We want a small radio-controlled quadcopter that the buyer builds from studded bricks, for families who already own our brick sets and want something that flies. Plan on 80,000 a year. It's a cheap toy, so cost matters in every piece. The airframe has to press together and come apart by hand. It must follow our brick grid: studs 8 mm apart, 4.85 mm across and 3 mm high, on plates 4 mm high. Leave open studs on top, because the heaviest build adds 30 g and still has to fly.

Bare, it should weigh less than 80 g and hover for six and a half minutes on a charge. With the extra 30 g I want 3 minutes. Built up, it has to fit our shelf box, which is 190 mm square inside. It runs on one 3.7 V lithium cell, since that's what our charger takes, and it must obey our 2.4 GHz transmitter from 20 m away.

People will fly it in living rooms, so it will hit walls, furniture and the floor. The blades mustn't touch a flat wall, and in a crash things should pop off and press back on, not break. A blocked propeller mustn't cook anything. Buyers will change propellers themselves with our puller, which has a 1 mm thick fork. They'll also plug in the motors themselves, so make it hard to mix them up.

The designer's answer:

## What 110 g asks of four rotors

At the brief's limits the craft weighs 80 + 30 = 110 g, or 27.5 g (0.27 N) a rotor. My design mass is 70 g bare, so the loaded case is 100 g, or about 105 g by the pieces' estimated masses.

Hover time sets the current. A 480 mAh cell that lasts 6.5 minutes may give 0.48 × 60 / 6.5 = 4.4 A. I estimate 4.1 A in hover, about 15 W at 3.7 V, and 7.3 A with the payload.

## Choices that fix the layout

| Question | Chosen | Alternative, and why it loses |
|---|---|---|
| Propeller | 58 mm | 45 mm: ideal hover power rises by 58/45 = 1.29, which leaves about 5.4 minutes |
| Drive | Brushed coreless motor, propeller on its shaft | Brushless: six driver transistors a motor instead of one, too dear here |
| Arm angle to the frame's long side | 60° | 45°: motors at 104 × 80 mm, so unequal levers in pitch and roll |
| Arm | A plate under and a plate over the joint | One plate below: a downward knock at the rotor peels it at about 6.5 × (3.9 + 11.9) / 37.6 = 2.7 N |
| Control box | Under the frame, between the legs | On the deck: it covers the deck and lifts the buyer's bricks by 12.5 mm |
| Cell | 480 mAh | 400 mAh: 0.4 × 60 / 4.1 = 5.9 minutes |

The frame is a ring of 8 × 5 studs with an ear at each corner. Arms of 33.7 mm from corner stud to motor axis put the motors 89.7 mm apart across and 90.4 mm fore and aft. Neighbouring propellers clear each other by over 31 mm.

## Arms and legs that hold by studs

Each arm is two 1 × 4 plates. They clamp two studs of the frame and two on the motor pod's tab. Full throttle on a full cell gives about 31 g, or 0.30 N, a rotor. At 33.7 mm that is 10 N mm. If a single 8 mm stud spacing carried it all, a stud would see 1.3 N, against an estimated grip of 6.5 N.

Grip comes from ribs on the plate's walls, 0.05 mm tight on a stud's diameter, and hollow pins between studs, 0.02 mm tight. The studs taper above their lowest 1.6 mm, so they are gripped only where wall and pin can give.

A leg is four 1 × 2 plates, 16 mm high. The box is 12.5 mm high and stays 3.5 mm off the floor.

## Finding room for the cell

The cell is 42 × 23.5 × 6.5 mm and lies crosswise under the deck, partly inside the frame's 48.2 × 24.2 mm opening. Between the plates that carry the box and the deck there are 8 mm. Full rows of 3 mm studs would leave 5 mm, and the cell would not fit. The box therefore hangs on two strips with studs only at their ends, which leaves 1.5 mm for the cell to swell. The same strip forms the middle of the deck. The deck still offers 14 open studs.

Between the strips hangs a tray of 15.6 × 26 mm, 3.5 mm deep and moulded in one with the frame. A sponge pad in it pushes the cell against the deck with an estimated 2 N and keeps it off its leads. If the pad stood on the box, the cell would fall out whenever a knock pulled the box off its four studs.

## Motor, pod and propeller

| Per rotor | Needed | Available |
|---|---|---|
| Torque in bare hover | 1.0 mN m; 1.0 × 80 / 70 = 1.14 at 80 g | 1.1 rated |
| Torque with 30 g | 1.4 mN m; 1.4 × 110 / 100 = 1.54 at 110 g | 1.1 rated; 3.0 × 2.5 / 4.3 = 1.7 at the plug's 2.5 A; 3.0 peak (4.3 A) for 20 ms only |
| Lift of all four | 100 to 105 g; 110 g at the brief's limits | about 115 g at 3.7 V, trimmed slightly by the 9 A limit |

The needs and the lift are estimates. At the brief's limits both torques exceed the rating, so a stronger motor must be chosen. The motor is 8.5 mm across and 20 mm long, with a 0.5 ohm winding and its own bushes. There is no reducer.

Its pod is a cup with a snap-on cap. The can stands on the cup's floor, which takes landings and the pressing of a propeller. The cap's lip takes thrust and a pull on the propeller. Three ribs, 0.05 mm tight on the can, take the torque. Four windows in the cap let heat out.

The propeller's 0.98 mm bore grips the 1 mm shaft over 2.8 mm, an estimated 30 N on and off. Under the hub 1.2 mm stays free for the puller.

## A guard that should let go first

The ring follows four lobes of 40 mm radius. Its inner edge is 9.9 mm from the blade tips. Three struts a lobe pass under the blades to a foot that snaps into a loop on the pod. At a straight pull the foot should come off at about 18 N, before the loop tears. When a knock tilts the foot instead, the struts should give first: I estimate that they bear 36 N mm, and the foot's tongue and hooks 50. That saves the pod but can spoil the guard, so the foot must be reshaped to let go at a tilt below 36 N mm.

## Box, wiring and mix-ups

One board carries the receiver, gyroscope, controller and a low-side transistor for each motor. A 31 mm wire aerial is a quarter wave at 2.4 GHz. A blocked motor could draw 3.7 / 0.5 = 7.4 A through a 2.5 A plug, so the controller reads each motor's current and cuts all four within 20 ms. It also holds the total to the battery plug's 9 A.

Motor leads hang past the legs to sockets in the box's side walls. Front and rear sockets are 11.7 mm apart, and a front lead should just fail to reach the rear one. Wire colours, and one or two pips on propeller and cover, tell the two directions apart. The battery leads drop through the frame's opening to a larger plug.

## Pieces and processes

At 80,000 sets a year, and 1.28 million of the smallest plate, moulds pay for every hard plastic piece.

| Pieces | Material | Process | What it asks of the shape |
|---|---|---|---|
| Frame, plates, strips | ABS | Injection moulding | Thin walls, cored studs, 0.6° draft |
| Pods | ABS | Injection moulding | No undercuts, so no slides |
| Pod caps | ABS | Injection moulding | Four slides for the windows |
| Propellers, two hands | PP | Injection moulding | Trailing edge of 0.55 mm, so that it fills |
| Guard | PP | Injection moulding | Windows over the hooks, stepped parting |
| Box shell, cover | ABS | Injection moulding | Side openings run to the open edge |
| Board | FR4 | Etched, placed, reflowed | Sockets, switch and lamp leads sit below |
| Cell pad | EPDM sponge | Die-cut | Flat block |

Motors, cell, plugs, sockets, lamps, switch and four 1.4 × 6 mm tapping screws are bought.

## From box to first flight

The factory solders the board, closes the box with the screws and builds the four drives, each a pod with motor and cap. Then:

1. Strips go on the box, and the frame on the strips.
2. Lower arm plates, loaded pods and upper plates follow, then the legs.
3. Risers, cell with pad, and deck close the middle.
4. The guard snaps on, then the propellers are pressed onto their shafts.
5. Motors are plugged in, then the cell.

Pulling the battery plug and lifting the deck frees the cell. A motor comes out once it is unplugged and its propeller and cap are off.

## Check against the brief

| Target | Verdict |
|---|---|
| 80,000 a year, cheap | Processes suit the volume; not costed: pieces and moulds have to be priced before release |
| Brick grid, built by hand | Met in size: studs 8 mm apart, 4.85 mm across and 3 mm high, plates 4 mm; grip to be tested |
| Under 80 g | To be weighed with the changes below: 70 g design mass; estimated piece masses add up to nearer 75 g, which leaves 5 g for those changes |
| Open studs on top | Met: 14 on the deck |
| 30 g payload | Not shown: by estimate, before the changes below, only 115 − 110 = 5 g of lift is left at the 80 g limit, which the bars must not use up but the 9 A limit or a cell below 3.7 V may, and torque exceeds the motor's rating. It needs the stronger motor, then a test |
| 6.5 minutes bare | Missed by estimate: 7.0 estimated at 70 g, about 6.3 at 75 g and 5.7 at the 80 g limit. The cell must hold at least 480 × 6.5 / 5.7 = 547 mAh, and more for the lift that the bars cost; as a thicker cell that is 6.5 × 547 / 480 = 7.4 mm, which leaves 0.6 mm to swell, so the deck may have to rise by a plate |
| 3 minutes loaded | To be tested: 3.9 estimated at 100 g, about 3.6 at 105 g and 3.4 at 110 g; the heat limit may land it sooner, and if that is before 3 minutes the motor must run cooler |
| 190 mm square | Met: 171.9 × 172.6 mm over the guard |
| One 3.7 V cell | Met; whether the charger takes its BT2.0 plug has to be asked |
| 20 m range | To be tested with the brief's transmitter, whose protocol the receiver must share |
| Blades clear of a flat wall | Met while the ring keeps its shape: it reaches 12.1 mm beyond the tips. How far it bends in a hard hit is to be tested |
| Pops off, does not break | Open for the guard until its foot is reshaped; the rest to be tested |
| Blocked propeller | To be tested: cut-off within 20 ms |
| 1 mm puller fork | Met: 1.2 mm |
| Motors hard to mix up | Marked by colours and pips, but any motor plug fits any motor socket. Lead length to be tested: a front lead that reaches the rear socket must be shortened |

Three weak spots can hurt someone. With the payload the motor cans may reach about 85 °C if only the short flight limits them, which is hard on motors and ABS. The controller therefore reckons their heat from the current and lands the craft before they can burn a hand, which may cost loaded flight time. The box hangs on four studs, so a hard fall can knock it off; it presses back on. A loose pouch can burst, so the cell stays behind in the frame's tray, under a deck that holds by eight studs. Beside the tray the pouch is then bare from below, and whether tray and deck keep it safe in a fall is to be tested. The guard is a bumper for walls and is open to fingers. It needs bars above and below the blades, too close for a child's finger, which cost mass and lift; those above must come off for a change of propeller, and those below must let the puller in.

The bars, the larger cell, the stronger motor and the reshaped foot are not in the model that follows. All four hold up its release, and so do the heat limit until it is measured and the cell's tray until it is drop-tested. Next:

1. Draw the bars and the foot, weigh them, measure the lift with them on and drop-test the craft with its cell in the tray.
2. Choose the motor, measure the cans on loaded flights and set the controller's limit.
3. Choose the cell, weigh again and time the hover.
4. Price the pieces and moulds.

design.py (build123d, millimetres) builds the pieces and their assembly, and ends with product, the parts list, where each made piece names the folder of its shop programs. Its other words: bodies: what moves as one, the first standing still; joins: how the copies of a body hold; joints: a tree, each at 0 in the pose drawn; holds_by: the pair that keeps a setting, or hand, or load; flexible: thin and springy; stops: copies that meet at the end of a range; cables: drawn only; order: each copy with the way it comes from, and how far; show: about six seconds of the product at work; yearly: how many are made in a year; spec: the ratings, loads, sizes and flows of such a product; drives: what moves each axis; tools: tool points with their payload; balances: it walks, flies, swims or balances; tolerances: datums, sizes and fits that matter, by piece. Part 1 of 2:

FILE: design.py
"""Building-brick mini quadcopter: a studded frame, four brick arms with coreless motors, a control box and a ring guard."""

import functools
import math

from build123d import *


# Brick system
PITCH = 8
PLATE_H = 4
SIDE_PLAY = 0.1
PLATE_W = PITCH - 2 * SIDE_PLAY
BRICK_WALL, BRICK_ROOF = 1.05, 0.95
STUD_D, STUD_H, STUD_EDGE = 4.85, 3, 0.3
STUD_LAND, STUD_TOP_D = 1.6, 4.7  # a stud tapers above its land, so it is gripped only where wall and pin can give
STUD_CORE_D, STUD_CAP = 3, 1.2
RIB_GRIP, PIN_GRIP = 0.05, 0.02  # tight on a stud's diameter, most at the springy walls: 6.5 N a stud, 23 N a plate of four; a brick mould holds each to 0.01
RIB_R, PIN_R = (STUD_D - RIB_GRIP) / 2, (PITCH - STUD_D + PIN_GRIP) / 2
PIN_HOLE_D, RIB_ANGLE = 1.3, 14
LEAD_IN = 0.3
DIMPLE_D, DIMPLE_DEPTH, GATE_D = 2.4, 0.25, 1.2
DRAFT = 0.6

# Frame, arms and deck, counted in studs
FRAME_STUDS = (8, 5)
CORNER_X, CORNER_Y = ((n - 1) * PITCH / 2 for n in FRAME_STUDS)
ARM_ANGLE = 60
ARM_L = 33.7  # corner stud to motor axis
MOTOR_X = CORNER_X + ARM_L * math.cos(math.radians(ARM_ANGLE))
MOTOR_Y = CORNER_Y + ARM_L * math.sin(math.radians(ARM_ANGLE))
ROW_X = 1.5 * PITCH  # stud rows of the box and sides of the deck
LEG_PLATES = 4
LOWER_Z = LEG_PLATES * PLATE_H
FRAME_Z, UPPER_Z, DECK_Z = (LOWER_Z + k * PLATE_H for k in (1, 2, 3))
FRONT_LEFT, FRONT_RIGHT, REAR_RIGHT, REAR_LEFT = CORNERS = [(1, -1), (-1, -1), (-1, 1), (1, 1)]  # as the pilot sees them
HAND = {FRONT_LEFT: -1, FRONT_RIGHT: 1, REAR_RIGHT: -1, REAR_LEFT: 1}  # 1 turns anticlockwise seen from above
PIPS, PIP_D, PIP_H, PIP_PITCH = {-1: 1, 1: 2}, 1, 0.2, 2

# Motor pod and its cap, heights from the pod's foot
POD_Z, POD_H = LOWER_Z, 22.5
POD_FOOT_D, POD_D, POD_SEAM_D, POD_HEAD_D = 10.8, 11.1, 11, 10.7
POD_WAIST, POD_SEAM = 13.6, 17
POD_FLOOR, WIRE_HOLE_D = 1.1, 6  # the can stands on the floor, and its lead passes the hole with the plug on
POD_LIP, POD_MOUTH_D = 1.2, 5.6
BORE_D, BORE_TOP_D = 8.7, 9
SEAT_D, SEAT_RIBS, SEAT_RIB_ANGLE, SEAT_TOP = 8.45, 3, 12, 13  # straight ribs, 0.05 tight on an 8520 can, with air between them
CAP_BORE_D, CAP_MOUTH_D, CAP_SET_BACK = 8.58, 8.68, 0.05  # the can centres the cap
WINDOW_W, WINDOW_H = 2.8, 2.7
WINDOW_Z = POD_H - POD_LIP - WINDOW_H
BROW_W, BROW_R, BROW_Z = 4.6, 5.75, 17.8
WINDOW_ANGLES = (45, 135, 225, 315)
LUG_W, LUG_IN, LUG_R, LUG_BAR, LUG_LEG, LUG_SHOULDER = 4.4, 5.75, 6.8, 1.2, 1.2, 1.5
CATCH, CATCH_LAND, CATCH_RAMP, CATCH_PLAY = 0.35, 0.5, 1.8, 0.1
LUG_SILL = POD_WAIST - CATCH_PLAY
TAB_SADDLE_R = 5.67
LOOP_Z, LOOP_H, LOOP_W, LOOP_R = 12, 2.5, 6.7, 9.2
SLOT_IN, SLOT_OUT, SLOT_W = 5.8, 7.9, 4.8

# Coreless motor 8520, heights from its brush cap
CAN_D, CAN_L, CAN_WALL = 8.5, 20, 0.4
SHAFT_D, SHAFT_OUT = 1, 5.8
MAGNET_D, CUP_D, CUP_WALL, CAP_H = 6.2, 7.4, 0.45, 2
MOTOR_Z = POD_Z + POD_FLOOR  # which leaves 0.2 under the cap's lip for a long can

# Propeller, heights from the plane of its blades
PROP_Z = 42.5
HUB_D, HUB_DOWN, HUB_UP, HUB_BAND = 4.6, 2.8, 3.2, 1.4  # 1.2 is free under the hub for the puller's fork
HUB_BORE_D, HUB_BORE_BAND = 0.98, [-0.05, 0.01]  # 0.02 tight on the shaft over 2.8 mm: about 30 N on and off, and 15 N mm
GUSSET_W, GUSSET_H, GUSSET_R = 2, 2.2, 5.5
BLADE_NOSE, BLADE_TAIL, BLADE_CROWN = 0.7, 0.55, 0.28  # round leading edge, trailing edge, rise of the back; the trailing edge is as thick as the mould needs to fill
BLADE = [(1.2, 3.9, 28), (4, 5.4, 28), (7, 7, 26), (11, 8.2, 22), (15, 8.6, 19), (19, 8.3, 17), (23, 7.2, 15), (26, 5.6, 14), (28, 3.6, 13), (29, 1.4, 13)]  # radius, chord, pitch angle
PROP_ANGLE = {FRONT_LEFT: 82, FRONT_RIGHT: 60, REAR_RIGHT: 107, REAR_LEFT: 96}

# Guard, flat and symmetric as it leaves the mould; heights from the underside of its crescents
GUARD_Z = POD_Z + LOOP_Z + LOOP_H
LOBE_R, WAIST_R, RING_Z = 40, 28, 14.5
RING_W, RING_H, RING_EDGE = 2.2, 1.2, 0.5
WEB_L, WEB_BLEND = 21, 10
CRESCENT_IN, CRESCENT_OUT, CRESCENT_ANGLE, CRESCENT_T = 5.85, 10, 56, 1.1
STRUT_W, STRUT_ANGLE, STRUT_KNEE, STRUT_TOP = 2, 48, 22, 1.6
EJECTOR_PAD_D, EJECTOR_PAD_H = 1.5, 0.4
# A tongue and two hooks fill the loop's slot from wall to wall. Together they bear 50 N mm, the three struts 36, so the struts give first.
PRONG_PLAY, PRONG_L, PRONG_ROOT, SPIGOT_W = 0.05, 4.4, 0.25, 1.2
PRONG_D = SLOT_OUT - SLOT_IN - 2 * PRONG_PLAY
HOOK_T, HOOK_BARB, BARB_W, BARB_LAND, BARB_BACK = 0.7, 0.4, 1.4, 0.25, 30  # the sloping back lets a foot go at a pull of about 18 N
HOOK_PLAY, HOOK_END_PLAY = 0.1, 0.15  # in the loop and under it
HOOK_X = (SLOT_IN + SLOT_OUT) / 2
HOOK_Y = SLOT_W / 2 - HOOK_PLAY
HOOK_WINDOW, SHUT_OFF = 1.5, 3  # SHUT_OFF: draft where one half of a mould closes on the other
HOOK_CATCH = -LOOP_H - HOOK_END_PLAY
BARB_Z = HOOK_CATCH - HOOK_BARB * math.tan(math.radians(BARB_BACK))

# Control box, heights from its underside
BOX_W, BOX_L, BOX_H, BOX_WALL, BOX_CORNER = 33, 40, 12.5, 1, 1.5
BOX_Z = LOWER_Z - BOX_H
RECESS_W, RECESS_L, RECESS_DEPTH = 14, 26, 1
SHELL_GATE = (ROW_X, CORNER_Y)  # on an end stud, where its scar lies in the hollow of the stud above, and not in the roof's dimple
LAMP_D, LAMP_X, LAMP_Z, LAMP_OUT = 5, 11.5, 4.5, 1.9  # T-1 3/4 lamp
LAMP_L, LAMP_FLANGE_D, LAMP_LEAD_T, LAMP_LEAD_L, LAMP_PITCH = 8.6, 5.8, 0.5, 4, 2.54
LAMP_Y = -BOX_L / 2 - LAMP_OUT + LAMP_L
LENS_D, LENS_Z, LENS_TONGUE_W = 2.8, 8.5, 6
NOTCH_DRAFT, COVER_PLAY, PORT_PLAY, LAMP_PLAY = 3, 0.15, 0.25, 0.1  # play on each side
TONGUE_T, TONGUE_SET_BACK = 1.2, 0.05
BOARD_W, BOARD_L, BOARD_T = 30, 37, 1
BOARD_Z = LAMP_Z + LAMP_LEAD_T / 2
BOARD_NOSE_W, BOARD_SHOULDER_Y = 16.4, LAMP_Y + 0.3
SCREWS = [(side * x, y) for x, y in ((5.2, -15), (9.2, 9.6)) for side in (-1, 1)]
SCREW_D, SCREW_L, PILOT_D, SCREW_HOLE_D = 1.4, 6, 1.1, 1.7
BOSS_D, WELL_D, WELL_WALL = 3.1, 3.2, 0.95

# Sockets: width, depth, height, pitch, mouth to pins, pin, hole in the board
MOTOR_SOCKET = (4.25, 5.5, 3.5, 1.25, 4.45, 0.3, 0.5)  # Molex PicoBlade 53048-0210
BATTERY_SOCKET = (6.4, 7, 3.4, 3, 5.9, 0.8, 1.2)  # BT2.0, right angle
SOCKET_WALL, MOTOR_PLUG_IN, MOTOR_PLUG_OUT, BATTERY_PLUG_IN, BATTERY_PLUG_OUT = 0.5, 3, 1, 4.4, 2.5
PLUG_GRIP = 0.03
MOTOR_FLANGE_H, BATTERY_FLANGE_H = 3.2, 2.4  # over the plugs' flanges: Molex PicoBlade 51021-0200 and BT2.0
MOTOR_SOCKET_Y = {-1: 3.3, 1: 15}  # for the front and the rear motor; a front lead is too short for the rear socket
COVER_PIP_X = 12.5
BATTERY_SOCKET_Y = -4.6
SLEEVE_W, SLEEVE_H, SLEEVE_L, SLEEVE_WALL = 4.6, 2.3, 8, 0.3
SWITCH_W, SWITCH_L, SWITCH_H, SWITCH_SET_BACK = 8.6, 4.4, 3.5, 0.6
SWITCH_TRAVEL, SWITCH_PITCH, SWITCH_PINS_BACK, SWITCH_HOLE_D, KNOB_W, KNOB_L = 2, 2, 3, 0.8, 2, 1.6
SWITCH_Y = BOX_L / 2 - SWITCH_SET_BACK
AERIAL_AT, AERIAL_HOLE_D = (0, -16.9), 0.6

# Lithium pouch
CELL_L, CELL_W, CELL_T = 42, 23.5, 6.5  # size 652442 at its largest; 1.5 stays free over the box plates, for it to swell into
CELL_END_X, PROTECTION_L, TAPE_LAP, TAPE_T = 18.3, 2.7, 2.3, 0.1
CELL_Z = DECK_Z - CELL_T
TRAY_W, TRAY_L, TRAY_H, TRAY_WALL = 15.6, 26, 3.5, 1  # hangs from the frame between the box plates, so the cell stays when the box is knocked off; the recess in the box's roof lets it bend
PAD_W, PAD_L, PAD_T, PAD_CORNER = 13.9, 21.5, 4, 1  # sponge under the cell: wedged in the tray, it keeps the cell against the deck and its leads off the frame
MOTOR_WIRE_D, BATTERY_WIRE_D = 0.8, 1.6  # AWG 26 in FEP, AWG 22 in silicone

ON_BASE = (Align.CENTER, Align.CENTER, Align.MIN)
UNDER = (Align.CENTER, Align.CENTER, Align.MAX)
FROM_X = (Align.MIN, Align.CENTER, Align.MIN)


def slope(degrees):
    return math.tan(math.radians(degrees))


def polar(radius, degrees):
    return Vector(radius, 0).rotate(Axis.Z, degrees)


def row(count):
    """Stud places along x, about the middle."""
    return [((k - (count - 1) / 2) * PITCH, 0) for k in range(count)]


def arm_angle(corner):
    sx, sy = corner
    return sy * (ARM_ANGLE if sx > 0 else 180 - ARM_ANGLE)


def on_arm(corner, along, z=0):
    """A place on an arm, measured from the frame's corner stud, with x pointing outward."""
    return Pos(corner[0] * CORNER_X, corner[1] * CORNER_Y, z) * Rot(0, 0, arm_angle(corner)) * Pos(along, 0)


def turned(outline):
    """A solid of revolution about z from (radius, z) corners."""
    with BuildPart() as part:
        with BuildSketch(Plane.XZ):
            Polygon(*outline, align=None)
        revolve(axis=Axis.Z)
    return part.part


# ---- features that all bricks share


@functools.cache
def stud():
    with BuildPart() as part:
        add(turned([(0, 0), (STUD_D / 2, 0), (STUD_D / 2, STUD_LAND), (STUD_TOP_D / 2, STUD_H), (0, STUD_H)]))
        fillet(part.edges().sort_by(Axis.Z)[-1], STUD_EDGE)
    return part.part


@functools.cache
def gate_dimple():
    """The ring-shaped hollow round a pin gate, which keeps the gate's scar below the face."""
    return turned([(GATE_D / 2, 0), (GATE_D / 2 + 0.05, -DIMPLE_DEPTH), (DIMPLE_D / 2 - DIMPLE_DEPTH, -DIMPLE_DEPTH), (DIMPLE_D / 2, 0)])


@functools.cache
def grip_rib():
    """A rib on the wall at +x of a stud place."""
    with BuildPart() as part:
        with BuildSketch(Plane.XZ.rotated((0, 0, -RIB_ANGLE / 2))):
            back, top = (PLATE_W - BRICK_WALL) / 2, PLATE_H - BRICK_ROOF / 2
            Polygon((RIB_R + LEAD_IN, 0), (back, 0), (back, top), (RIB_R, top), (RIB_R, LEAD_IN), align=None)
        revolve(axis=Axis.Z, revolution_arc=RIB_ANGLE)
    return part.part


@functools.cache
def grip_pin():
    """The hollow pin between two stud places."""
    r, hole, roof = PIN_R, PIN_HOLE_D / 2, PLATE_H - BRICK_ROOF
    return turned([(hole, 0), (r - LEAD_IN, 0), (r, LEAD_IN), (r, roof + BRICK_ROOF / 2), (0, roof + BRICK_ROOF / 2), (0, roof), (hole - 0.05, roof)])


def add_studs(places, z, wall, gates=()):
    """Studs on the face at z, cored from below through a wall."""
    with Locations([(x, y, z) for x, y in places]):
        add(stud())
    with Locations([(x, y, z - wall) for x, y in places]):
        Cone(STUD_CORE_D / 2, STUD_CORE_D / 2 - 0.05, wall + STUD_H - STUD_CAP, align=ON_BASE, mode=Mode.SUBTRACT)
    for x, y in gates:
        with Locations((x, y, z + STUD_H)):
            add(gate_dimple(), mode=Mode.SUBTRACT)


def add_grips(places, z=0):
    """A pin between neighbouring stud places, and a rib on each wall beside a place."""
    spots = [Vector(x, y, z) for x, y in places]
    pins, ribs = [], []
    for k, spot in enumerate(spots):
        pins += [(spot + other) / 2 for other in spots[:k] if abs((other - spot).length - PITCH) < 0.01]
        ways = [math.degrees(math.atan2((other - spot).Y, (other - spot).X)) for other in spots if abs((other - spot).length - PITCH) < 0.01]
        if len(ways) < 3:
            ribs += [Pos(spot) * Rot(0, 0, ways[0] + turn) for turn in (90, 180, 270) if turn != 180 or len(ways) == 1]
    with Locations(pins):
        add(grip_pin())
    with Locations(ribs):
        add(grip_rib())


def plate(count, studs, gate):
    length = count * PITCH - 2 * SIDE_PLAY
    places = row(count)
    with BuildPart() as part:
        with BuildSketch():
            Rectangle(length, PLATE_W)
        extrude(amount=PLATE_H, taper=DRAFT)
        with BuildSketch():
            Rectangle(length - 2 * BRICK_WALL, PLATE_W - 2 * BRICK_WALL)
        extrude(amount=PLATE_H - BRICK_ROOF, taper=DRAFT, mode=Mode.SUBTRACT)
        add_grips(places)
        add_studs([places[k] for k in studs], PLATE_H, BRICK_ROOF, [places[gate]])
    return part.part


# Stud count, the places that carry a stud, and the place of the gate
PLATE_1X2, PLATE_1X4, PLATE_1X5, STRIP_1X5 = (2, range(2), 1), (4, range(4), 2), (5, range(5), 1), (5, (0, 4), 0)


def make_plate_1x2():
    return plate(*PLATE_1X2)


def make_plate_1x4():
    return plate(*PLATE_1X4)


def make_plate_1x5():
    return plate(*PLATE_1X5)


def make_deck_strip():
    return plate(*STRIP_1X5)


# ---- centre frame

FRAME_GATES = [(sx * (CORNER_X - PITCH), sy * CORNER_Y) for sx, sy in CORNERS]


def frame_outline(width):
    """The outer form, without the opening, of a band of this width along the frame's studs and out over the four ears."""
    with BuildSketch() as sketch:
        Rectangle(2 * CORNER_X + width, 2 * CORNER_Y + width)
        with Locations([on_arm(corner, 0) for corner in CORNERS]):
            Rectangle(PITCH + width / 2, width, align=(Align.MIN, Align.CENTER))
    return sketch.sketch


def frame_opening(width):
    with BuildSketch() as sketch:
        Rectangle(2 * CORNER_X - width, 2 * CORNER_Y - width)
    return sketch.sketch


def frame_band(width, height):
    with BuildPart() as part:
        extrude(frame_outline(width), amount=height, taper=DRAFT)
        extrude(frame_opening(width - 2 * height * slope(DRAFT)).moved(Pos(0, 0, height)), amount=-height, taper=DRAFT, mode=Mode.SUBTRACT)
    return part.part


def cell_tray():
    """The tray under the frame's opening, which carries the cell on its pad."""
    with BuildPart() as part:
        with BuildSketch():
            Rectangle(TRAY_W, TRAY_L)
        extrude(amount=-TRAY_H, taper=DRAFT)
        with BuildSketch():
            Rectangle(TRAY_W - 2 * TRAY_WALL, TRAY_L - 2 * TRAY_WALL)
        extrude(amount=TRAY_WALL - TRAY_H, taper=DRAFT, mode=Mode.SUBTRACT)
    return part.part


def make_centre_frame():
    places = [(x, y) for x, _ in row(FRAME_STUDS[0]) for y, _ in row(FRAME_STUDS[1]) if abs(x) == CORNER_X or abs(y) == CORNER_Y]
    places += [tuple(on_arm(corner, PITCH).position)[:2] for corner in CORNERS]
    with BuildPart() as part:
        add(frame_band(PLATE_W, PLATE_H))
        add(frame_band(PLATE_W - 2 * BRICK_WALL, PLATE_H - BRICK_ROOF), mode=Mode.SUBTRACT)
        add_grips(places)
        add_studs(places, PLATE_H, BRICK_ROOF, FRAME_GATES)
        add(cell_tray())
    return part.part


# ---- motor pod: the barrel on the z axis, the studded tab toward -x

TAB_Z = FRAME_Z - POD_Z
TAB_PLACES = [(k * PITCH - ARM_L, 0) for k in (2, 3)]
TAB_END = TAB_PLACES[0][0] - PLATE_W / 2
TAB_ROOT = TAB_PLACES[1][0] + PLATE_W / 2


def pod_bore():
    """The room for the can, with a lead-in, and the hole for its wires."""
    r, hole = BORE_TOP_D / 2, WIRE_HOLE_D / 2
    return turned([(0, 0), (hole, 0), (hole + 0.05, POD_FLOOR), (BORE_D / 2, POD_FLOOR), (r, POD_SEAM - LEAD_IN), (r + 0.15, POD_SEAM), (0, POD_SEAM)])


def seat_rib():
    """A rib on the bore's wall at +x, with a long ramp that leads the can in."""
    back = BORE_TOP_D / 2 + 0.1
    with BuildPart() as part:
        with BuildSketch(Plane.XZ.rotated((0, 0, -SEAT_RIB_ANGLE / 2))):
            Polygon((SEAT_D / 2, POD_FLOOR), (back, POD_FLOOR), (back, POD_SEAM - 1), (SEAT_D / 2, SEAT_TOP), align=None)
        revolve(axis=Axis.Z, revolution_arc=SEAT_RIB_ANGLE)
    return part.part


def pod_catch():
    """A ramped catch on the barrel's flank at +x, for one of the cap's lugs."""
    root, tip, top = POD_SEAM_D / 2 - 0.2, LUG_IN + CATCH, POD_WAIST + CATCH_LAND + CATCH_RAMP
    with BuildPart() as part:
        with BuildSketch(Plane.XZ):
            Polygon((root, POD_WAIST), (tip, POD_WAIST), (tip, POD_WAIST + CATCH_LAND), (root, top), align=None)
        extrude(amount=LUG_W / 2 - LUG_LEG - CATCH_PLAY, both=True)
    return part.part


def tab_side():
    """All that lies on the tab's side of the step in the barrel's parting line."""
    edge, far = 0.3 - PLATE_W / 2, -2 * ARM_L
    with BuildPart() as part:
        with BuildSketch(Plane.XZ):
            Polygon((far, TAB_Z), (edge, TAB_Z), (edge + (POD_WAIST - TAB_Z) * slope(SHUT_OFF), POD_WAIST), (far, POD_WAIST), align=None)
        extrude(amount=ARM_L, both=True)
    return part.part


def make_motor_pod():
    with BuildPart() as part:
        # saddle where the tab meets the barrel
        add(turned([(0, TAB_Z), (TAB_SADDLE_R, TAB_Z), (POD_D / 2, POD_WAIST), (0, POD_WAIST)]))
        add(tab_side(), mode=Mode.INTERSECT)
        # barrel and catches
        add(turned([(0, 0), (POD_FOOT_D / 2 - 0.4, 0), (POD_FOOT_D / 2, 0.4), (POD_D / 2, POD_WAIST), (POD_SEAM_D / 2, POD_SEAM), (0, POD_SEAM)]))
        with PolarLocations(0, 2, 90):
            add(pod_catch())
        # loop for the guard's foot
        with BuildSketch(Plane.XY.offset(LOOP_Z)):
            Rectangle(LOOP_R + 1, LOOP_W, align=(Align.MIN, Align.CENTER))
            Circle(LOOP_R, mode=Mode.INTERSECT)
            fillet([v for v in vertices() if v.X > SLOT_OUT and abs(v.Y) > SLOT_W / 2], 0.5)
            with Locations((SLOT_IN, 0)):
                Rectangle(SLOT_OUT - SLOT_IN, SLOT_W, align=(Align.MIN, Align.CENTER), mode=Mode.SUBTRACT)
        extrude(amount=LOOP_H)
        # tab
        with BuildSketch(Plane.XY.offset(TAB_Z)):
            Rectangle(-TAB_END, PLATE_W, align=(Align.MAX, Align.CENTER))
        extrude(amount=PLATE_H, taper=DRAFT)
        with BuildSketch(Plane.XY.offset(TAB_Z)):
            with Locations(((TAB_END + TAB_ROOT) / 2, 0)):
                Rectangle(TAB_ROOT - TAB_END - 2 * BRICK_WALL, PLATE_W - 2 * BRICK_WALL)
        extrude(amount=PLATE_H - BRICK_ROOF, taper=DRAFT, mode=Mode.SUBTRACT)
        add_grips(TAB_PLACES, TAB_Z)
        add_studs(TAB_PLACES, TAB_Z + PLATE_H, BRICK_ROOF)
        # motor seat
        add(pod_bore(), mode=Mode.SUBTRACT)
        with PolarLocations(0, SEAT_RIBS):
            add(seat_rib())
    return part.part


# ---- pod cap: it shuts the motor in, and its two lugs snap over the barrel's catches


def cap_bore():
    top, mouth = POD_H - POD_LIP, CAP_MOUTH_D / 2
    return turned([(0, POD_SEAM), (mouth + LEAD_IN, POD_SEAM), (mouth, POD_SEAM + LEAD_IN), (CAP_BORE_D / 2, top), (POD_MOUTH_D / 2, top), (POD_MOUTH_D / 2 - 0.05, POD_H), (0, POD_H)])


def lug_window():
    """The room between the legs of the lug at +x, from its sill up past the cap's skirt."""
    width, height = LUG_W - 2 * LUG_LEG, POD_H - LUG_SILL
    skirt = POD_SEAM_D / 2 - CAP_SET_BACK
    with BuildPart() as part:
        with BuildSketch(Plane.XZ):
            Polygon((LUG_IN - 0.05, LUG_SILL), (LUG_R + 1, LUG_SILL), (LUG_R + 2, POD_H), (POD_HEAD_D / 2 - 0.1, POD_H), (skirt - 0.05, POD_SEAM), align=None)
        extrude(amount=width, both=True)
        with BuildSketch(Plane.XY.offset(LUG_SILL)):
            Rectangle(4 * LUG_R, width)
        extrude(amount=height, taper=-SHUT_OFF, mode=Mode.INTERSECT)
    return part.part


def cap_lug():
    """One of the two lugs, toward +x: a pair of legs and a bar."""
    root, tip, top = POD_HEAD_D / 2 - 0.6, LUG_SILL - LUG_BAR, POD_SEAM + LUG_SHOULDER
    lean = (POD_SEAM - tip) * slope(DRAFT)
    with BuildPart() as part:
        with BuildSketch(Plane.XZ):
            Polygon((root, POD_SEAM), (LUG_IN - lean, POD_SEAM), (LUG_IN, tip + LEAD_IN), (LUG_IN + LEAD_IN, tip), (LUG_R - lean, tip), (LUG_R, POD_SEAM), (LUG_IN, top), (root, top), align=None)
        extrude(amount=LUG_W, both=True)
        with BuildSketch(Plane.XY.offset(POD_SEAM)) as width:
            Rectangle(3 * LUG_R, LUG_W)
        extrude(width.sketch, amount=POD_SEAM, both=True, taper=DRAFT, mode=Mode.INTERSECT)
    return part.part


def cap_brows():
    """The four raised frames round the cooling windows."""
    with BuildPart() as part:
        with BuildSketch(Plane.XY.offset(BROW_Z)):
            with PolarLocations(0, 2, WINDOW_ANGLES[0], 180):
                Rectangle(3 * BROW_R, BROW_W)
        extrude(amount=POD_H - BROW_Z, taper=DRAFT)
        add(turned([(0, BROW_Z), (BROW_R - 0.4, BROW_Z), (BROW_R, BROW_Z + 0.6), (BROW_R - 0.1, POD_H - 0.6), (BROW_R - 0.6, POD_H), (0, POD_H)]), mode=Mode.INTERSECT)
    return part.part


def make_pod_cap():
    with BuildPart() as part:
        with PolarLocations(0, 2, 90):
            add(cap_lug())
            add(lug_window(), mode=Mode.SUBTRACT)
        add(turned([(0, POD_SEAM), (POD_SEAM_D / 2 - CAP_SET_BACK, POD_SEAM), (POD_HEAD_D / 2, POD_H - 0.4), (POD_HEAD_D / 2 - 0.4, POD_H), (0, POD_H)]))
        add(cap_brows())
        add(cap_bore(), mode=Mode.SUBTRACT)
        with Locations((0, 0, WINDOW_Z)):
            with PolarLocations(0, 4, WINDOW_ANGLES[0]):
                Box(POD_D, WINDOW_W, WINDOW_H, align=FROM_X, mode=Mode.SUBTRACT)
    return part.part


# ---- propellers: blades along x; hand 1 turns anticlockwise seen from above


def on_blade(radius, angle, hand, across, up):
    """A point of a blade's section: across the chord toward the leading edge, and above the chord."""
    return Vector(radius, hand * across * math.cos(math.radians(angle)), across * math.sin(math.radians(angle)) + up)


def blade(hand):
    with BuildPart() as part:
        sections = []
        for radius, chord, angle in BLADE:
            at = functools.partial(on_blade, radius, angle, hand)
            half, nose, tail = chord / 2, BLADE_NOSE / 2, BLADE_TAIL / 2
            crown = BLADE_CROWN * min(1, chord / BLADE[1][1]) ** 2
            with BuildLine(mode=Mode.PRIVATE) as aerofoil:
                Polyline(at(half - nose, -nose), at(-half, -tail), at(-half, tail))
                ThreePointArc(at(-half, tail), at(0, nose + crown), at(half - nose, nose))
                ThreePointArc(at(half - nose, nose), at(half, 0), at(half - nose, -nose))
            sections.append(Face(aerofoil.wire()))
        loft(sections)
    return part.part


def blade_gusset(hand):
    """The wedge that ties a blade's back into the hub's dome."""
    foot = functools.partial(on_blade, HUB_D / 4, BLADE[0][2], hand, up=0)
    corners = [foot(-GUSSET_W / 2), foot(GUSSET_W / 2), Vector(HUB_D / 4, GUSSET_W / 8, GUSSET_H), Vector(HUB_D / 4, -GUSSET_W / 8, GUSSET_H)]
    with BuildPart() as part:
        loft([Face(Wire.make_polygon(corners[:2][::hand] + corners[2:])), Vertex(GUSSET_R + 1, 0, 0)], ruled=True)
    return part.part


def pip_row(hand):
    """Places along x for the pips that tell the two hands apart."""
    return [(k - (PIPS[hand] - 1) / 2) * PIP_PITCH for k in range(PIPS[hand])]


def propeller(hand):
    r, bore_top = HUB_D / 2, MOTOR_Z + CAN_L + SHAFT_OUT - PROP_Z
    with BuildPart() as part:
        with BuildSketch(Plane.XZ):
            with BuildLine():
                Polyline((GATE_D / 2, HUB_UP), (0, HUB_UP), (0, bore_top), (HUB_BORE_D / 2, bore_top), (HUB_BORE_D / 2, LEAD_IN - HUB_DOWN), (HUB_BORE_D / 2 + LEAD_IN, -HUB_DOWN),
                         (r - 0.1, -HUB_DOWN), (r, -HUB_BAND), (r, HUB_BAND))
                RadiusArc((GATE_D / 2, HUB_UP), (r, HUB_BAND), HUB_UP - HUB_BAND)
            make_face()
        revolve(axis=Axis.Z)
        with PolarLocations(0, 2):
            add(blade(hand))
            add(blade_gusset(hand))
        with Locations([(side * (BLADE[2][0] + x), 0) for side in (-1, 1) for x in pip_row(hand)]):
            Cone(PIP_D / 2 - 0.1, PIP_D / 2, BLADE_NOSE / 2 + PIP_H, align=UNDER)
    return part.part


def make_propeller_a():
    return propeller(-1)


def make_propeller_b():
    return propeller(1)


# ---- guard

WAIST_X = MOTOR_X + math.sqrt((LOBE_R + WAIST_R) ** 2 - MOTOR_Y**2)  # centres of the waists' arcs
WAIST_Y = MOTOR_Y + math.sqrt((LOBE_R + WAIST_R) ** 2 - MOTOR_X**2)


def ring_outline(grow, webs=False):
    """The ring's centre line, moved outward by grow; with webs it runs straight across the front and rear waists."""
    motor, side, end = Vector(MOTOR_X, MOTOR_Y), Vector(WAIST_X, 0), Vector(0, WAIST_Y)
    lobe, waist = LOBE_R + grow, WAIST_R - grow
    a, b = (motor + (centre - motor).normalized() * lobe for centre in (side, end))
    with BuildSketch() as sketch:
        with BuildLine():
            RadiusArc((WAIST_X - waist, 0), a, waist)
            ThreePointArc(a, motor + polar(lobe, 45), b)
            if webs:
                y = WAIST_Y - math.sqrt(waist**2 - (WEB_L / 2) ** 2)
                RadiusArc(b, (WEB_L / 2, y), waist)
                Line((WEB_L / 2, y), (0, y))
            else:
                RadiusArc(b, (0, WAIST_Y - waist), waist)
            mirror(about=Plane.YZ)
            mirror(about=Plane.XZ)
        make_face()
        if webs:
            fillet([v for v in sketch.vertices() if abs(abs(v.X) - WEB_L / 2) < 0.01], WEB_BLEND)
    return sketch.sketch


def guard_ring():
    with BuildPart() as part:
        with BuildSketch(Plane.XY.offset(RING_Z)):
            add(ring_outline(RING_W / 2, webs=True))
            add(ring_outline(-RING_W / 2), mode=Mode.SUBTRACT)
        extrude(amount=RING_H / 2, both=True)
        layers = part.edges().group_by(Axis.Z)
        fillet(layers[0] + layers[-1], RING_EDGE)
    return part.part


STRUT_INNER = LOBE_R - RING_W / 2 - 0.4  # where a strut's upper face reaches the ring's level


def guard_strut():
    """A strut along +x from a motor's axis: level to its knee, then curving up into the ring."""
    start, outer = CRESCENT_OUT - 1, STRUT_INNER + STRUT_TOP
    with BuildPart() as part:
        with BuildSketch(Plane.XZ):
            with BuildLine():
                Polyline((STRUT_KNEE, CRESCENT_T), (start, CRESCENT_T), (start, 0), (STRUT_KNEE, 0))
                TangentArc((STRUT_KNEE, 0), (outer, RING_Z), tangent=(1, 0))
                Line((outer, RING_Z), (STRUT_INNER, RING_Z))
                TangentArc((STRUT_KNEE, CRESCENT_T), (STRUT_INNER, RING_Z), tangent=(1, 0))
            make_face()
        extrude(amount=STRUT_W, both=True)
        with BuildSketch(Plane.XY.offset(RING_Z)):
            Rectangle(3 * LOBE_R, STRUT_W)
        extrude(amount=-RING_Z, taper=DRAFT, mode=Mode.INTERSECT)
        with Locations((STRUT_KNEE + 1, 0, -EJECTOR_PAD_H)):
            Cylinder(EJECTOR_PAD_D / 2, 2 * EJECTOR_PAD_H, align=ON_BASE)
    return part.part


def hook_windows():
    """The room over both barbs, which runs up through the crescent."""
    depth = CRESCENT_T - BARB_Z
    flare, lean = depth * slope(SHUT_OFF), depth * slope(DRAFT)
    with BuildPart() as part:
        with BuildSketch(Plane.XY.offset(BARB_Z)):
            with Locations((HOOK_X, HOOK_Y)):
                Rectangle(BARB_W, HOOK_WINDOW, align=(Align.CENTER, Align.MIN))
        with BuildSketch(Plane.XY.offset(CRESCENT_T)):
            with Locations((HOOK_X, HOOK_Y - lean)):
                Rectangle(BARB_W + 2 * flare, HOOK_WINDOW + lean + flare, align=(Align.CENTER, Align.MIN))
        loft(ruled=True)
        mirror(about=Plane.XZ)
    return part.part


def guard_prongs():
    """The tongue and the shanks of the two hooks, which pass down through a pod's loop."""
    lean, back, half = PRONG_L * slope(DRAFT), HOOK_Y - HOOK_T, PRONG_D / 2
    with BuildPart() as part:
        with BuildSketch(Plane.YZ.offset(HOOK_X)):
            Polygon((0, CRESCENT_T), (0, -PRONG_L), (SPIGOT_W / 2 - lean, -PRONG_L), (SPIGOT_W / 2, 0), (back - lean, 0), (back, -PRONG_L), (HOOK_Y - 0.1, -PRONG_L), (HOOK_Y, BARB_Z), (HOOK_Y, CRESCENT_T), align=None)
            fillet([v for v in vertices() if abs(v.Y) < 0.01], PRONG_ROOT)
            mirror(about=Plane.YZ)
        extrude(amount=PRONG_D, both=True)
        with BuildSketch(Plane.XZ):
            with Locations((HOOK_X, 0)):
                flank = [(half, CRESCENT_T), (half, 0), (half - lean, 1 - PRONG_L), (half - LEAD_IN, -PRONG_L)]
                Polygon(*[(-x, z) for x, z in flank], *flank[::-1], align=None)
        extrude(amount=SLOT_W, both=True, mode=Mode.INTERSECT)
    return part.part


def guard_barbs():
    """The barbs that catch under the loop's sides."""
    root, tip = HOOK_Y - HOOK_T / 2, HOOK_Y + HOOK_BARB
    with BuildPart() as part:
        with BuildSketch(Plane.YZ.offset(HOOK_X)):
            Polygon((root, -PRONG_L), (HOOK_Y - 0.1, -PRONG_L), (tip, BARB_Z - BARB_LAND), (tip, BARB_Z), (HOOK_Y, HOOK_CATCH), (root, HOOK_CATCH), align=None)
            mirror(about=Plane.YZ)
        extrude(amount=BARB_W / 2, both=True)
    return part.part


def guard_foot():
    """Crescent, struts and hooks of one lobe, about its motor's axis, with x pointing outward."""
    with BuildPart() as part:
        with BuildSketch(Plane.XZ.rotated((0, 0, -CRESCENT_ANGLE))):
            with Locations((CRESCENT_IN, 0)):
                Rectangle(CRESCENT_OUT - CRESCENT_IN, CRESCENT_T, align=Align.MIN)
        revolve(axis=Axis.Z, revolution_arc=2 * CRESCENT_ANGLE)
        with PolarLocations(0, 3, -STRUT_ANGLE, 2 * STRUT_ANGLE, endpoint=True):
            add(guard_strut())
        add(guard_prongs())
        add(hook_windows(), mode=Mode.SUBTRACT)
        add(guard_barbs())
    return part.part


def make_guard():
    with BuildPart() as part:
        add(guard_ring())
        with Locations([on_arm(corner, ARM_L) for corner in CORNERS]):
            add(guard_foot())
    return part.part


# ---- control box

MOTOR_SOCKETS = {(sx, sy): Pos(sx * BOX_W / 2, MOTOR_SOCKET_Y[sy]) * Rot(0, 0, 0 if sx > 0 else 180) for sx, sy in CORNERS}  # mouths, x pointing out
BATTERY_MOUTH = Pos(BOX_W / 2, BATTERY_SOCKET_Y)
SWITCH_FACE = Pos(0, SWITCH_Y) * Rot(0, 0, 90)
REAR_WALL = Pos(0, BOX_L / 2) * Rot(0, 0, 90)
LAMP_PORTS = [Pos(side * LAMP_X, -BOX_L / 2) * Rot(0, 0, -90) for side in (-1, 1)]
LENS_PORT = Pos(0, -BOX_L / 2) * Rot(0, 0, -90)
LAMP_HOLE_D = LAMP_D + 2 * LAMP_PLAY
COVER_PIPS = [(sx * COVER_PIP_X + x, MOTOR_SOCKET_Y[sy]) for sx, sy in CORNERS for x in pip_row(HAND[sx, sy])]
PORTS = [*((mouth, MOTOR_SOCKET[0]) for mouth in MOTOR_SOCKETS.values()), (BATTERY_MOUTH, BATTERY_SOCKET[0]), (REAR_WALL, SWITCH_W)]


def through_wall(width, top, start, end, hole=0, mode=Mode.ADD):
    """A tapered shape from the box's underside up to top, along x from start to end, with a round hole on its top added or taken out."""
    foot = width / 2 + top * slope(NOTCH_DRAFT)
    with BuildPart() as part:
        with BuildSketch(Plane.YZ.offset(start)):
            Polygon((-foot, 0), (foot, 0), (width / 2, top), (-width / 2, top), align=None)
            if hole:
                with Locations((0, top)):
                    Circle(hole / 2, mode=mode)
        extrude(amount=end - start)
    return part.part


def box_notches(reach=BOX_WALL):
    """The notches in the shell's walls for lamps, lens, sockets and switch."""
    span = (-2 * BOX_WALL, reach)
    notches = [port * through_wall(LAMP_HOLE_D, LAMP_Z, *span, LAMP_HOLE_D) for port in LAMP_PORTS]
    notches += [LENS_PORT * through_wall(LENS_TONGUE_W, LENS_Z, *span, LENS_D)]
    return notches + [port * through_wall(width + 2 * PORT_PLAY, BOARD_Z + PORT_PLAY, *span) for port, width in PORTS]


def box_body(inset):
    """The box's outer form, or with an inset the room inside it."""
    with BuildPart() as part:
        with BuildSketch():
            RectangleRounded(BOX_W - 2 * inset, BOX_L - 2 * inset, BOX_CORNER - inset)
        extrude(amount=BOX_H - inset, taper=DRAFT)
        with BuildSketch(Plane.XY.offset(BOX_H - inset)):
            Rectangle(RECESS_W + inset, RECESS_L + inset)
        extrude(amount=-RECESS_DEPTH, taper=40, mode=Mode.SUBTRACT)
    return part.part


def make_box_shell():
    boss_z = BOARD_Z + BOARD_T
    with BuildPart() as part:
        add(box_body(0))
        add(box_body(BOX_WALL), mode=Mode.SUBTRACT)
        add_studs([(side * ROW_X, y) for side in (-1, 1) for y, _ in row(FRAME_STUDS[1])], BOX_H, BOX_WALL, [SHELL_GATE])
        with Locations([(x, y, boss_z) for x, y in SCREWS]):
            Cone(BOSS_D / 2, BOSS_D / 2 + 0.1, BOX_H - BOX_WALL - boss_z + 0.1, align=ON_BASE)
            Cone(PILOT_D / 2, PILOT_D / 2 - 0.06, BOX_H - BOX_WALL - boss_z, align=ON_BASE, mode=Mode.SUBTRACT)
            Cone(PILOT_D / 2 + LEAD_IN, PILOT_D / 2 - 0.05, LEAD_IN + 0.05, align=ON_BASE, mode=Mode.SUBTRACT)
        add(box_notches(), mode=Mode.SUBTRACT)
        with Locations((0, 0, BOX_H - RECESS_DEPTH)):
            add(gate_dimple(), mode=Mode.SUBTRACT)
    return part.part


def tongue(width, top, hole, hole_z):
    """An upright tongue of the cover that forms the lower part of a round hole."""
    with BuildPart() as part:
        with BuildSketch():
            with Locations((-TONGUE_SET_BACK, 0)):
                Rectangle(TONGUE_T, 2 * width, align=(Align.MAX, Align.CENTER))
        extrude(amount=top, taper=DRAFT)
        add(through_wall(width, top, -2 * BOX_WALL, BOX_WALL), mode=Mode.INTERSECT)
        with Locations((0, 0, hole_z)):
            Cylinder(hole / 2, 4 * BOX_WALL, rotation=(0, 90, 0), mode=Mode.SUBTRACT)
    return part.part


def make_box_cover():
    inset, play = BOX_WALL + COVER_PLAY, 2 * COVER_PLAY
    sill = (-2 * BOX_WALL, -TONGUE_SET_BACK)
    with BuildPart() as part:
        with BuildSketch():
            RectangleRounded(BOX_W - 2 * inset, BOX_L - 2 * inset, BOX_CORNER - inset)
        extrude(amount=BOX_WALL)
        # tongues that close the notches under lamps and lens, and sills under sockets and switch
        add([port * tongue(LAMP_HOLE_D - play, LAMP_Z - 1.6, LAMP_HOLE_D, LAMP_Z) for port in LAMP_PORTS])
        add(LENS_PORT * tongue(LENS_TONGUE_W - play, LENS_Z - COVER_PLAY, LENS_D, LENS_Z))
        wider = 2 * (BOARD_Z - BOX_WALL) * slope(NOTCH_DRAFT) + 2 * PORT_PLAY - play
        add([port * through_wall(width + wider, BOX_WALL, *sill) for port, width in PORTS])
        # wells that sink the screws and carry the board
        with Locations(SCREWS):
            Cone(WELL_D / 2 + WELL_WALL, WELL_D / 2 + WELL_WALL - 0.1, BOARD_Z, align=ON_BASE)
            Cone(WELL_D / 2, WELL_D / 2 - 0.1, BOARD_Z - WELL_WALL, align=ON_BASE, mode=Mode.SUBTRACT)
            Cylinder(SCREW_HOLE_D / 2, BOARD_Z, align=ON_BASE, mode=Mode.SUBTRACT)
        # sunk pips under each motor's socket, as on its propeller
        with Locations(COVER_PIPS):
            Cone(PIP_D / 2, PIP_D / 2 - 0.1, PIP_H, align=ON_BASE, mode=Mode.SUBTRACT)
    return part.part


def socket_pins(mouth, socket):
    """Where a socket's two pins pass through the board."""
    pitch, back = socket[3:5]
    return [(mouth * Pos(-back, side * pitch / 2)).position for side in (-1, 1)]


SWITCH_PINS = [(SWITCH_FACE * Pos(-SWITCH_PINS_BACK, k * SWITCH_PITCH)).position for k in (-1, 0, 1)]
BOARD_OUTLINE = [(side * x, y) for side in (1, -1) for x, y in [(BOARD_NOSE_W / 2, -BOARD_L / 2), (BOARD_NOSE_W / 2, BOARD_SHOULDER_Y), (BOARD_W / 2, BOARD_SHOULDER_Y), (BOARD_W / 2, BOARD_L / 2)][::side]]
BOARD_CORNER = 0.8


def board_face():
    with BuildSketch() as sketch:
        Polygon(*BOARD_OUTLINE, align=None)
        fillet(sketch.vertices(), BOARD_CORNER)
    return sketch.sketch


def make_control_board():
    holes = [(SCREWS, SCREW_HOLE_D), ([p for mouth in MOTOR_SOCKETS.values() for p in socket_pins(mouth, MOTOR_SOCKET)], MOTOR_SOCKET[6]),
             (socket_pins(BATTERY_MOUTH, BATTERY_SOCKET), BATTERY_SOCKET[6]), (SWITCH_PINS, SWITCH_HOLE_D), ([AERIAL_AT], AERIAL_HOLE_D)]
    with BuildPart() as part:
        extrude(board_face(), amount=BOARD_T)
        for places, d in holes:
            with Locations(places):
                Hole(d / 2)
    return part.part


def make_cell_pad():
    with BuildPart() as part:
        with BuildSketch():
            RectangleRounded(PAD_W, PAD_L, PAD_CORNER)
        extrude(amount=PAD_T)
    return part.part


# ---- bought parts


def make_motor_stator():
    """Can, bearing tube with its two bushes, magnet and brush cap."""
    r, inner, bush, tube = CAN_D / 2, CAN_D / 2 - CAN_WALL, SHAFT_D / 2 + 0.02, SHAFT_D / 2 + 0.4
    magnet_foot, magnet_top = CAP_H + 3.4, CAN_L - 2
    with BuildPart() as part:
        add(turned([(0, 0), (r, 0), (r, CAN_L - 0.3), (r - 0.3, CAN_L), (bush, CAN_L), (bush, magnet_top), (tube, magnet_top), (tube, magnet_foot + 2), (bush, magnet_foot + 2), (bush, magnet_foot),
                    (MAGNET_D / 2, magnet_foot), (MAGNET_D / 2, magnet_top), (tube + 0.6, magnet_top), (tube + 0.6, CAN_L - 0.8), (inner, CAN_L - 0.8), (inner, CAP_H), (bush, CAP_H), (bush, 1), (0, 1)]))
        # brushes
        with Locations([(side * (SHAFT_D + 0.17), 0, CAP_H) for side in (-1, 1)]):
            Box(0.3, 3, 1.4, align=ON_BASE)
    return part.part


def make_motor_rotor():
    """Shaft, commutator and cup winding."""
    r, cup, disc = SHAFT_D / 2, CUP_D / 2, CAP_H + 2
    return turned([(0, 1.05), (r, 1.05), (r, CAP_H + 0.2), (SHAFT_D, CAP_H + 0.2), (SHAFT_D, disc), (cup, disc), (cup, CAN_L - 1.6), (cup - CUP_WALL, CAN_L - 1.6), (cup - CUP_WALL, disc + 0.9),
                   (r + 0.3, disc + 0.9), (r + 0.3, disc + 1.3), (r, disc + 1.3), (r, CAN_L + SHAFT_OUT - 0.1), (r - 0.1, CAN_L + SHAFT_OUT), (0, CAN_L + SHAFT_OUT)])


def plug_body(socket, start, end):
    """A plug's keyed section along x, in its socket's place."""
    width, height = socket[0], socket[2]
    with BuildPart() as part:
        with Locations((start, 0, -height + SOCKET_WALL)):
            Box(end - start, width - 2 * SOCKET_WALL, height - 3 * SOCKET_WALL, align=FROM_X)
            Box(end - start, socket[3] / 2, height - 2 * SOCKET_WALL, align=FROM_X)
    return part.part


def header(socket, plug_in):
    """A right-angle socket that hangs under the board, its mouth at x = 0."""
    width, depth, height, _, _, pin, _ = socket
    with BuildPart() as part:
        Box(depth, width, height, align=(Align.MAX, Align.CENTER, Align.MAX))
        add(plug_body(socket, -plug_in, 0), mode=Mode.SUBTRACT)
        with Locations(socket_pins(Pos(), socket)):
            Box(pin, pin, BOARD_T + 1, align=ON_BASE)
    return part.part


def plug(socket, plug_in, plug_out, flange_h):
    width, height = socket[0], socket[2]
    with BuildPart() as part:
        add(plug_body(socket, -plug_in, plug_out))
        with Locations((plug_out - 0.6, 0, -(height + flange_h) / 2)):
            Box(0.6, width, flange_h, align=FROM_X)
        # friction lock
        with Locations((-plug_in + 0.5, 0, SOCKET_WALL - height)):
            Box(plug_in - 1, width - 2 * SOCKET_WALL + PLUG_GRIP, height - 3 * SOCKET_WALL, align=FROM_X)
    return part.part


def make_motor_socket():
    return header(MOTOR_SOCKET, MOTOR_PLUG_IN)


def make_motor_plug():
    return plug(MOTOR_SOCKET, MOTOR_PLUG_IN, MOTOR_PLUG_OUT, MOTOR_FLANGE_H)


def make_battery_socket():
    return header(BATTERY_SOCKET, BATTERY_PLUG_IN)


def make_battery_plug():
    return plug(BATTERY_SOCKET, BATTERY_PLUG_IN, BATTERY_PLUG_OUT, BATTERY_FLANGE_H)


def make_lead_sleeve():
    with BuildPart() as part:
        with BuildSketch(Plane.YZ):
            SlotOverall(SLEEVE_W, SLEEVE_H)
            SlotOverall(SLEEVE_W - 2 * SLEEVE_WALL, SLEEVE_H - 2 * SLEEVE_WALL, mode=Mode.SUBTRACT)
        extrude(amount=SLEEVE_L)
    return part.part


def switch_slider(extra, play):
    """The slider about its own middle, longer by extra and larger all round by play."""
    with BuildPart() as part:
        with Locations((-SWITCH_L / 2, 0, -SWITCH_H / 2)):
            Box(SWITCH_L - 1 + play, SWITCH_W - 1 - SWITCH_TRAVEL + extra, SWITCH_H - 1 + play)
            Box(SWITCH_L / 2 + KNOB_L, KNOB_W + extra + play, KNOB_W + play, align=(Align.MIN, Align.CENTER, Align.CENTER))
    return part.part


def make_switch_case():
    with BuildPart() as part:
        Box(SWITCH_L, SWITCH_W, SWITCH_H, align=(Align.MAX, Align.CENTER, Align.MAX))
        add(switch_slider(SWITCH_TRAVEL, 0.06), mode=Mode.SUBTRACT)
        with Locations([(-SWITCH_PINS_BACK, k * SWITCH_PITCH) for k in (-1, 0, 1)]):
            Box(0.3, 0.5, BOARD_T + 1, align=ON_BASE)
    return part.part


def make_switch_slider():
    return switch_slider(0, 0)


def make_lamp():
    with BuildPart() as part:
        Cylinder(LAMP_FLANGE_D / 2, 1, align=ON_BASE)
        Cylinder(LAMP_D / 2, LAMP_L - LAMP_D / 2, align=ON_BASE)
        with Locations((0, 0, LAMP_L - LAMP_D / 2)):
            Sphere(LAMP_D / 2)
        with GridLocations(LAMP_PITCH, 0, 2, 1):
            Box(LAMP_LEAD_T, LAMP_LEAD_T, LAMP_LEAD_L, align=UNDER)
    return part.part


def make_screw():
    r, head = SCREW_D / 2, 1.35
    with BuildPart() as part:
        add(turned([(0, -SCREW_L), (0.15, -SCREW_L), (r, 1.1 - SCREW_L), (r, 0), (head, 0), (head, 0.7), (head - 0.4, 1.15), (0, 1.15)]))
        with Locations((0, 0, 0.5)):
            with PolarLocations(0, 2, 0, 180):
                Box(1.4, 0.35, 1, align=ON_BASE, mode=Mode.SUBTRACT)
    return part.part


def make_battery_cell():
    with BuildPart() as part:
        Box(CELL_L, CELL_W, CELL_T, align=(Align.MAX, Align.CENTER, Align.MIN))
        fillet(part.edges().filter_by(Axis.X) + part.edges().group_by(Axis.X)[0], 1.2)
    return part.part


def make_battery_protection():
    """The cell's protection board, under a tape that laps over the pouch's end."""
    with BuildPart() as part:
        with Locations((-TAPE_LAP, 0, -TAPE_T)):
            Box(TAPE_LAP + PROTECTION_L, CELL_W + 2 * TAPE_T, CELL_T + 2 * TAPE_T, align=FROM_X)
        fillet(part.edges().filter_by(Axis.X) + part.edges().group_by(Axis.X)[-1], 1.2 + TAPE_T)
        add(make_battery_cell(), mode=Mode.SUBTRACT)
    return part.part


# ---- leads

UNDER_BOARD = Pos(0, 0, BOX_Z + BOARD_Z)
SLEEVE_Z = BOX_Z + BOARD_Z - BATTERY_SOCKET[2] / 2


def cable(d, finish, points, first, last):
    """A wire through points on the airframe, which leaves along first and arrives along last."""
    points = [Vector(p) for p in points]
    ways = [Vector(first), *((b - p).normalized() + (p - a).normalized() for a, p, b in zip(points, points[1:], points[2:])), Vector(last)]
    return {"d": d, "finish": finish, "through": [["airframe", [round(v, 2) for v in p], [round(v, 3) for v in way.normalized()]] for p, way in zip(points, ways)]}


def motor_wires(corner):
    """Two wires from the brush cap, down past the leg and across to the plug. Red and white go to the plus pins."""
    sx, sy = corner
    colours = ("red", "blue") if HAND[corner] < 0 else ("white", "black")
    plug_y, plug_z = MOTOR_SOCKET_Y[sy], BOX_Z + BOARD_Z - MOTOR_SOCKET[2] / 2 - 0.2
    plug_x = BOX_W / 2 + MOTOR_PLUG_OUT
    wires = []
    for side, colour in zip((-sx * sy, sx * sy), colours):
        gap = side * MOTOR_SOCKET[3] / 2
        drop = [(MOTOR_X + 2 * gap, MOTOR_Y, MOTOR_Z), (MOTOR_X + 2 * gap + 0.2, MOTOR_Y - 0.4, POD_Z - 2.5)]
        if sy > 0:
            way = [(MOTOR_X + 2 + gap, MOTOR_Y - 4, 7 - gap), (MOTOR_X - 2 + gap, MOTOR_Y - 15, 4 - gap), (31, plug_y + 3 - gap, 5.5)]
        else:
            way = [(MOTOR_X + 2 + gap, MOTOR_Y - 3.5, 9.5 - gap), (MOTOR_X + 1.2 + gap, MOTOR_Y - 10.5, 10.5 - gap), (34 + gap, 16 - gap, 13.5), (26.5 + gap, 5, 12.5), (24.3 + gap, 1.8 - plug_y - gap, 8.3)]
        points = [(sx * x, sy * y, z) for x, y, z in drop + way]
        points += [(sx * (plug_x + 3), plug_y - sy * gap, plug_z + 0.2), (sx * plug_x, plug_y - sy * gap, plug_z)]
        wires.append(cable(MOTOR_WIRE_D, f"{colour} plastic", points, (0, 0, -1), (-sx, 0, 0)))
    return wires


def battery_wires():
    """Two wires from the protection board, down through the frame and round into the sleeve. Red goes to the plus pin."""
    end_x, plug_x = CELL_END_X + PROTECTION_L, BOX_W / 2 + BATTERY_PLUG_OUT
    way = [((end_x - 0.6, 9.3, DECK_Z - 2), 90), ((end_x + 0.8, 7.7, 20.7), 85), ((23.5, 6.6, 18.6), 85), ((29.6, 4, 16.3), 95), ((34.4, 1.5, 13.8), 45), ((35.5, -1.4, 11.2), -10), ((33.8, -3.8, 8.4), -50),
           ((30.5, BATTERY_SOCKET_Y - 0.2, 6.8), -95), ((plug_x + SLEEVE_L - 2, BATTERY_SOCKET_Y, SLEEVE_Z), -90), ((plug_x, BATTERY_SOCKET_Y, SLEEVE_Z), -90)]  # the pair's middle, and the side on which red lies
    gap = BATTERY_WIRE_D / 2 + 0.25
    return [cable(BATTERY_WIRE_D, f"{colour} rubber", [Vector(p) + polar(side * gap, angle) for p, angle in way], (0.2, 0, -1), (-1, 0, 0)) for side, colour in ((1, "red"), (-1, "black"))]

def aerial():
    """A quarter wave of wire, laid under the shell's roof between the bosses."""
    x, y = AERIAL_AT
    z = BOX_Z + BOARD_Z + BOARD_T
    return cable(0.5, "white plastic", [(x, y, z), (x + 0.3, y + 1.5, z + 2.8), (x + 2, y + 6, z + 3.3), (x + 5, y + 15, z + 3.5), (x + 5.5, y + 27.5, z + 3.5)], (0, 0, 1), (0, 1, 0))


if __name__ == "__main__":
    frame, pod, cap, guard = make_centre_frame(), make_motor_pod(), make_pod_cap(), make_guard()
    plate_1x2, plate_1x4, plate_1x5, strip = make_plate_1x2(), make_plate_1x4(), make_plate_1x5(), make_deck_strip()
    propeller_a, propeller_b = make_propeller_a(), make_propeller_b()
    shell, cover, board = make_box_shell(), make_box_cover(), make_control_board()
    stator, rotor, lamp, screw = make_motor_stator(), make_motor_rotor(), make_lamp(), make_screw()
    motor_socket, motor_plug = make_motor_socket(), make_motor_plug()
    lengthwise = Rot(0, 0, 90)
    on_shaft = {(sx, sy): Pos(sx * MOTOR_X, sy * MOTOR_Y, PROP_Z) * Rot(0, 0, PROP_ANGLE[sx, sy]) for sx, sy in CORNERS}

    assembly = Compound(children=[
        Pos(0, 0, FRAME_Z) * frame,  # Centre frame-1
        *[on_arm(corner, 1.5 * PITCH, LOWER_Z) * plate_1x4 for corner in CORNERS],  # Plate 1x4
        *[on_arm(corner, 1.5 * PITCH, UPPER_Z) * Rot(0, 0, 0 if HAND[corner] > 0 else 180) * plate_1x4 for corner in CORNERS],  # Plate 1x4
        *[Pos(0, side * CORNER_Y, UPPER_Z) * plate_1x4 for side in (-1, 1)],  # Plate 1x4
        *[on_arm(corner, 2.5 * PITCH, level * PLATE_H) * plate_1x2 for level in range(LEG_PLATES) for corner in CORNERS],  # Plate 1x2
        *[Pos(side * ROW_X, 0, DECK_Z) * Rot(0, 0, side * 90) * plate_1x5 for side in (-1, 1)],  # Plate 1x5
        *[Pos(side * PITCH / 2, 0, DECK_Z) * lengthwise * strip for side in (-1, 1)],  # Deck strip
        *[Pos(side * ROW_X, 0, LOWER_Z) * lengthwise * strip for side in (-1, 1)],  # Deck strip
        *[on_arm(corner, ARM_L, POD_Z) * pod for corner in CORNERS],  # Motor pod
        *[on_arm(corner, ARM_L, POD_Z) * cap for corner in CORNERS],  # Pod cap
        *[on_arm(corner, ARM_L, MOTOR_Z) * stator for corner in CORNERS if HAND[corner] < 0],  # Motor stator
        *[on_arm(corner, ARM_L, MOTOR_Z) * rotor for corner in CORNERS if HAND[corner] < 0],  # Motor rotor
        *[on_arm(corner, ARM_L, MOTOR_Z) * stator for corner in CORNERS if HAND[corner] > 0],  # Motor stator CCW
        *[on_arm(corner, ARM_L, MOTOR_Z) * rotor for corner in CORNERS if HAND[corner] > 0],  # Motor rotor CCW
        on_shaft[FRONT_LEFT] * propeller_a,  # Front propeller A-1
        on_shaft[FRONT_RIGHT] * propeller_b,  # Front propeller B-1
        on_shaft[REAR_RIGHT] * propeller_a,  # Rear propeller A-1
        on_shaft[REAR_LEFT] * propeller_b,  # Rear propeller B-1
        Pos(0, 0, GUARD_Z) * guard,  # Guard-1
        Pos(0, 0, BOX_Z) * shell,  # Box shell-1
        Pos(0, 0, BOX_Z) * cover,  # Box cover-1
        UNDER_BOARD * board,  # Control board-1
        *[Pos(x, y, BOX_Z + BOARD_Z - WELL_WALL) * Rot(180, 0, 0) * screw for x, y in SCREWS],  # Cover screw
        *[Pos(side * LAMP_X, LAMP_Y, BOX_Z + LAMP_Z) * Rot(90, 0, 0) * lamp for side in (-1, 1)],  # Front LED
        *[UNDER_BOARD * MOTOR_SOCKETS[corner] * motor_socket for corner in CORNERS],  # Motor socket
        *[UNDER_BOARD * MOTOR_SOCKETS[corner] * motor_plug for corner in CORNERS],  # Motor plug
        UNDER_BOARD * BATTERY_MOUTH * make_battery_socket(),  # Battery socket-1
        UNDER_BOARD * BATTERY_MOUTH * make_battery_plug(),  # Battery plug-1
        Pos(BATTERY_PLUG_OUT, 0, SLEEVE_Z) * BATTERY_MOUTH * make_lead_sleeve(),  # Lead sleeve-1
        UNDER_BOARD * SWITCH_FACE * make_switch_case(),  # Switch case-1
        Pos(-SWITCH_TRAVEL / 2, 0) * UNDER_BOARD * SWITCH_FACE * make_switch_slider(),  # Switch slider-1
        Pos(CELL_END_X, 0, CELL_Z) * make_battery_cell(),  # Battery cell-1
        Pos(CELL_END_X, 0, CELL_Z) * make_battery_protection(),  # Battery protection-1
        Pos(0, 0, CELL_Z - PAD_T) * make_cell_pad(),  # Cell pad-1
    ])


def copies(piece, first, last):
    return [f"{piece}-{k}" for k in range(first, last + 1)]


def put(names, way, travel):
    return {"put": names, "from": way, "travel": travel}


LOWER_PLATES, UPPER_PLATES, RISERS = copies("Plate 1x4", 1, 4), copies("Plate 1x4", 5, 8), copies("Plate 1x4", 9, 10)
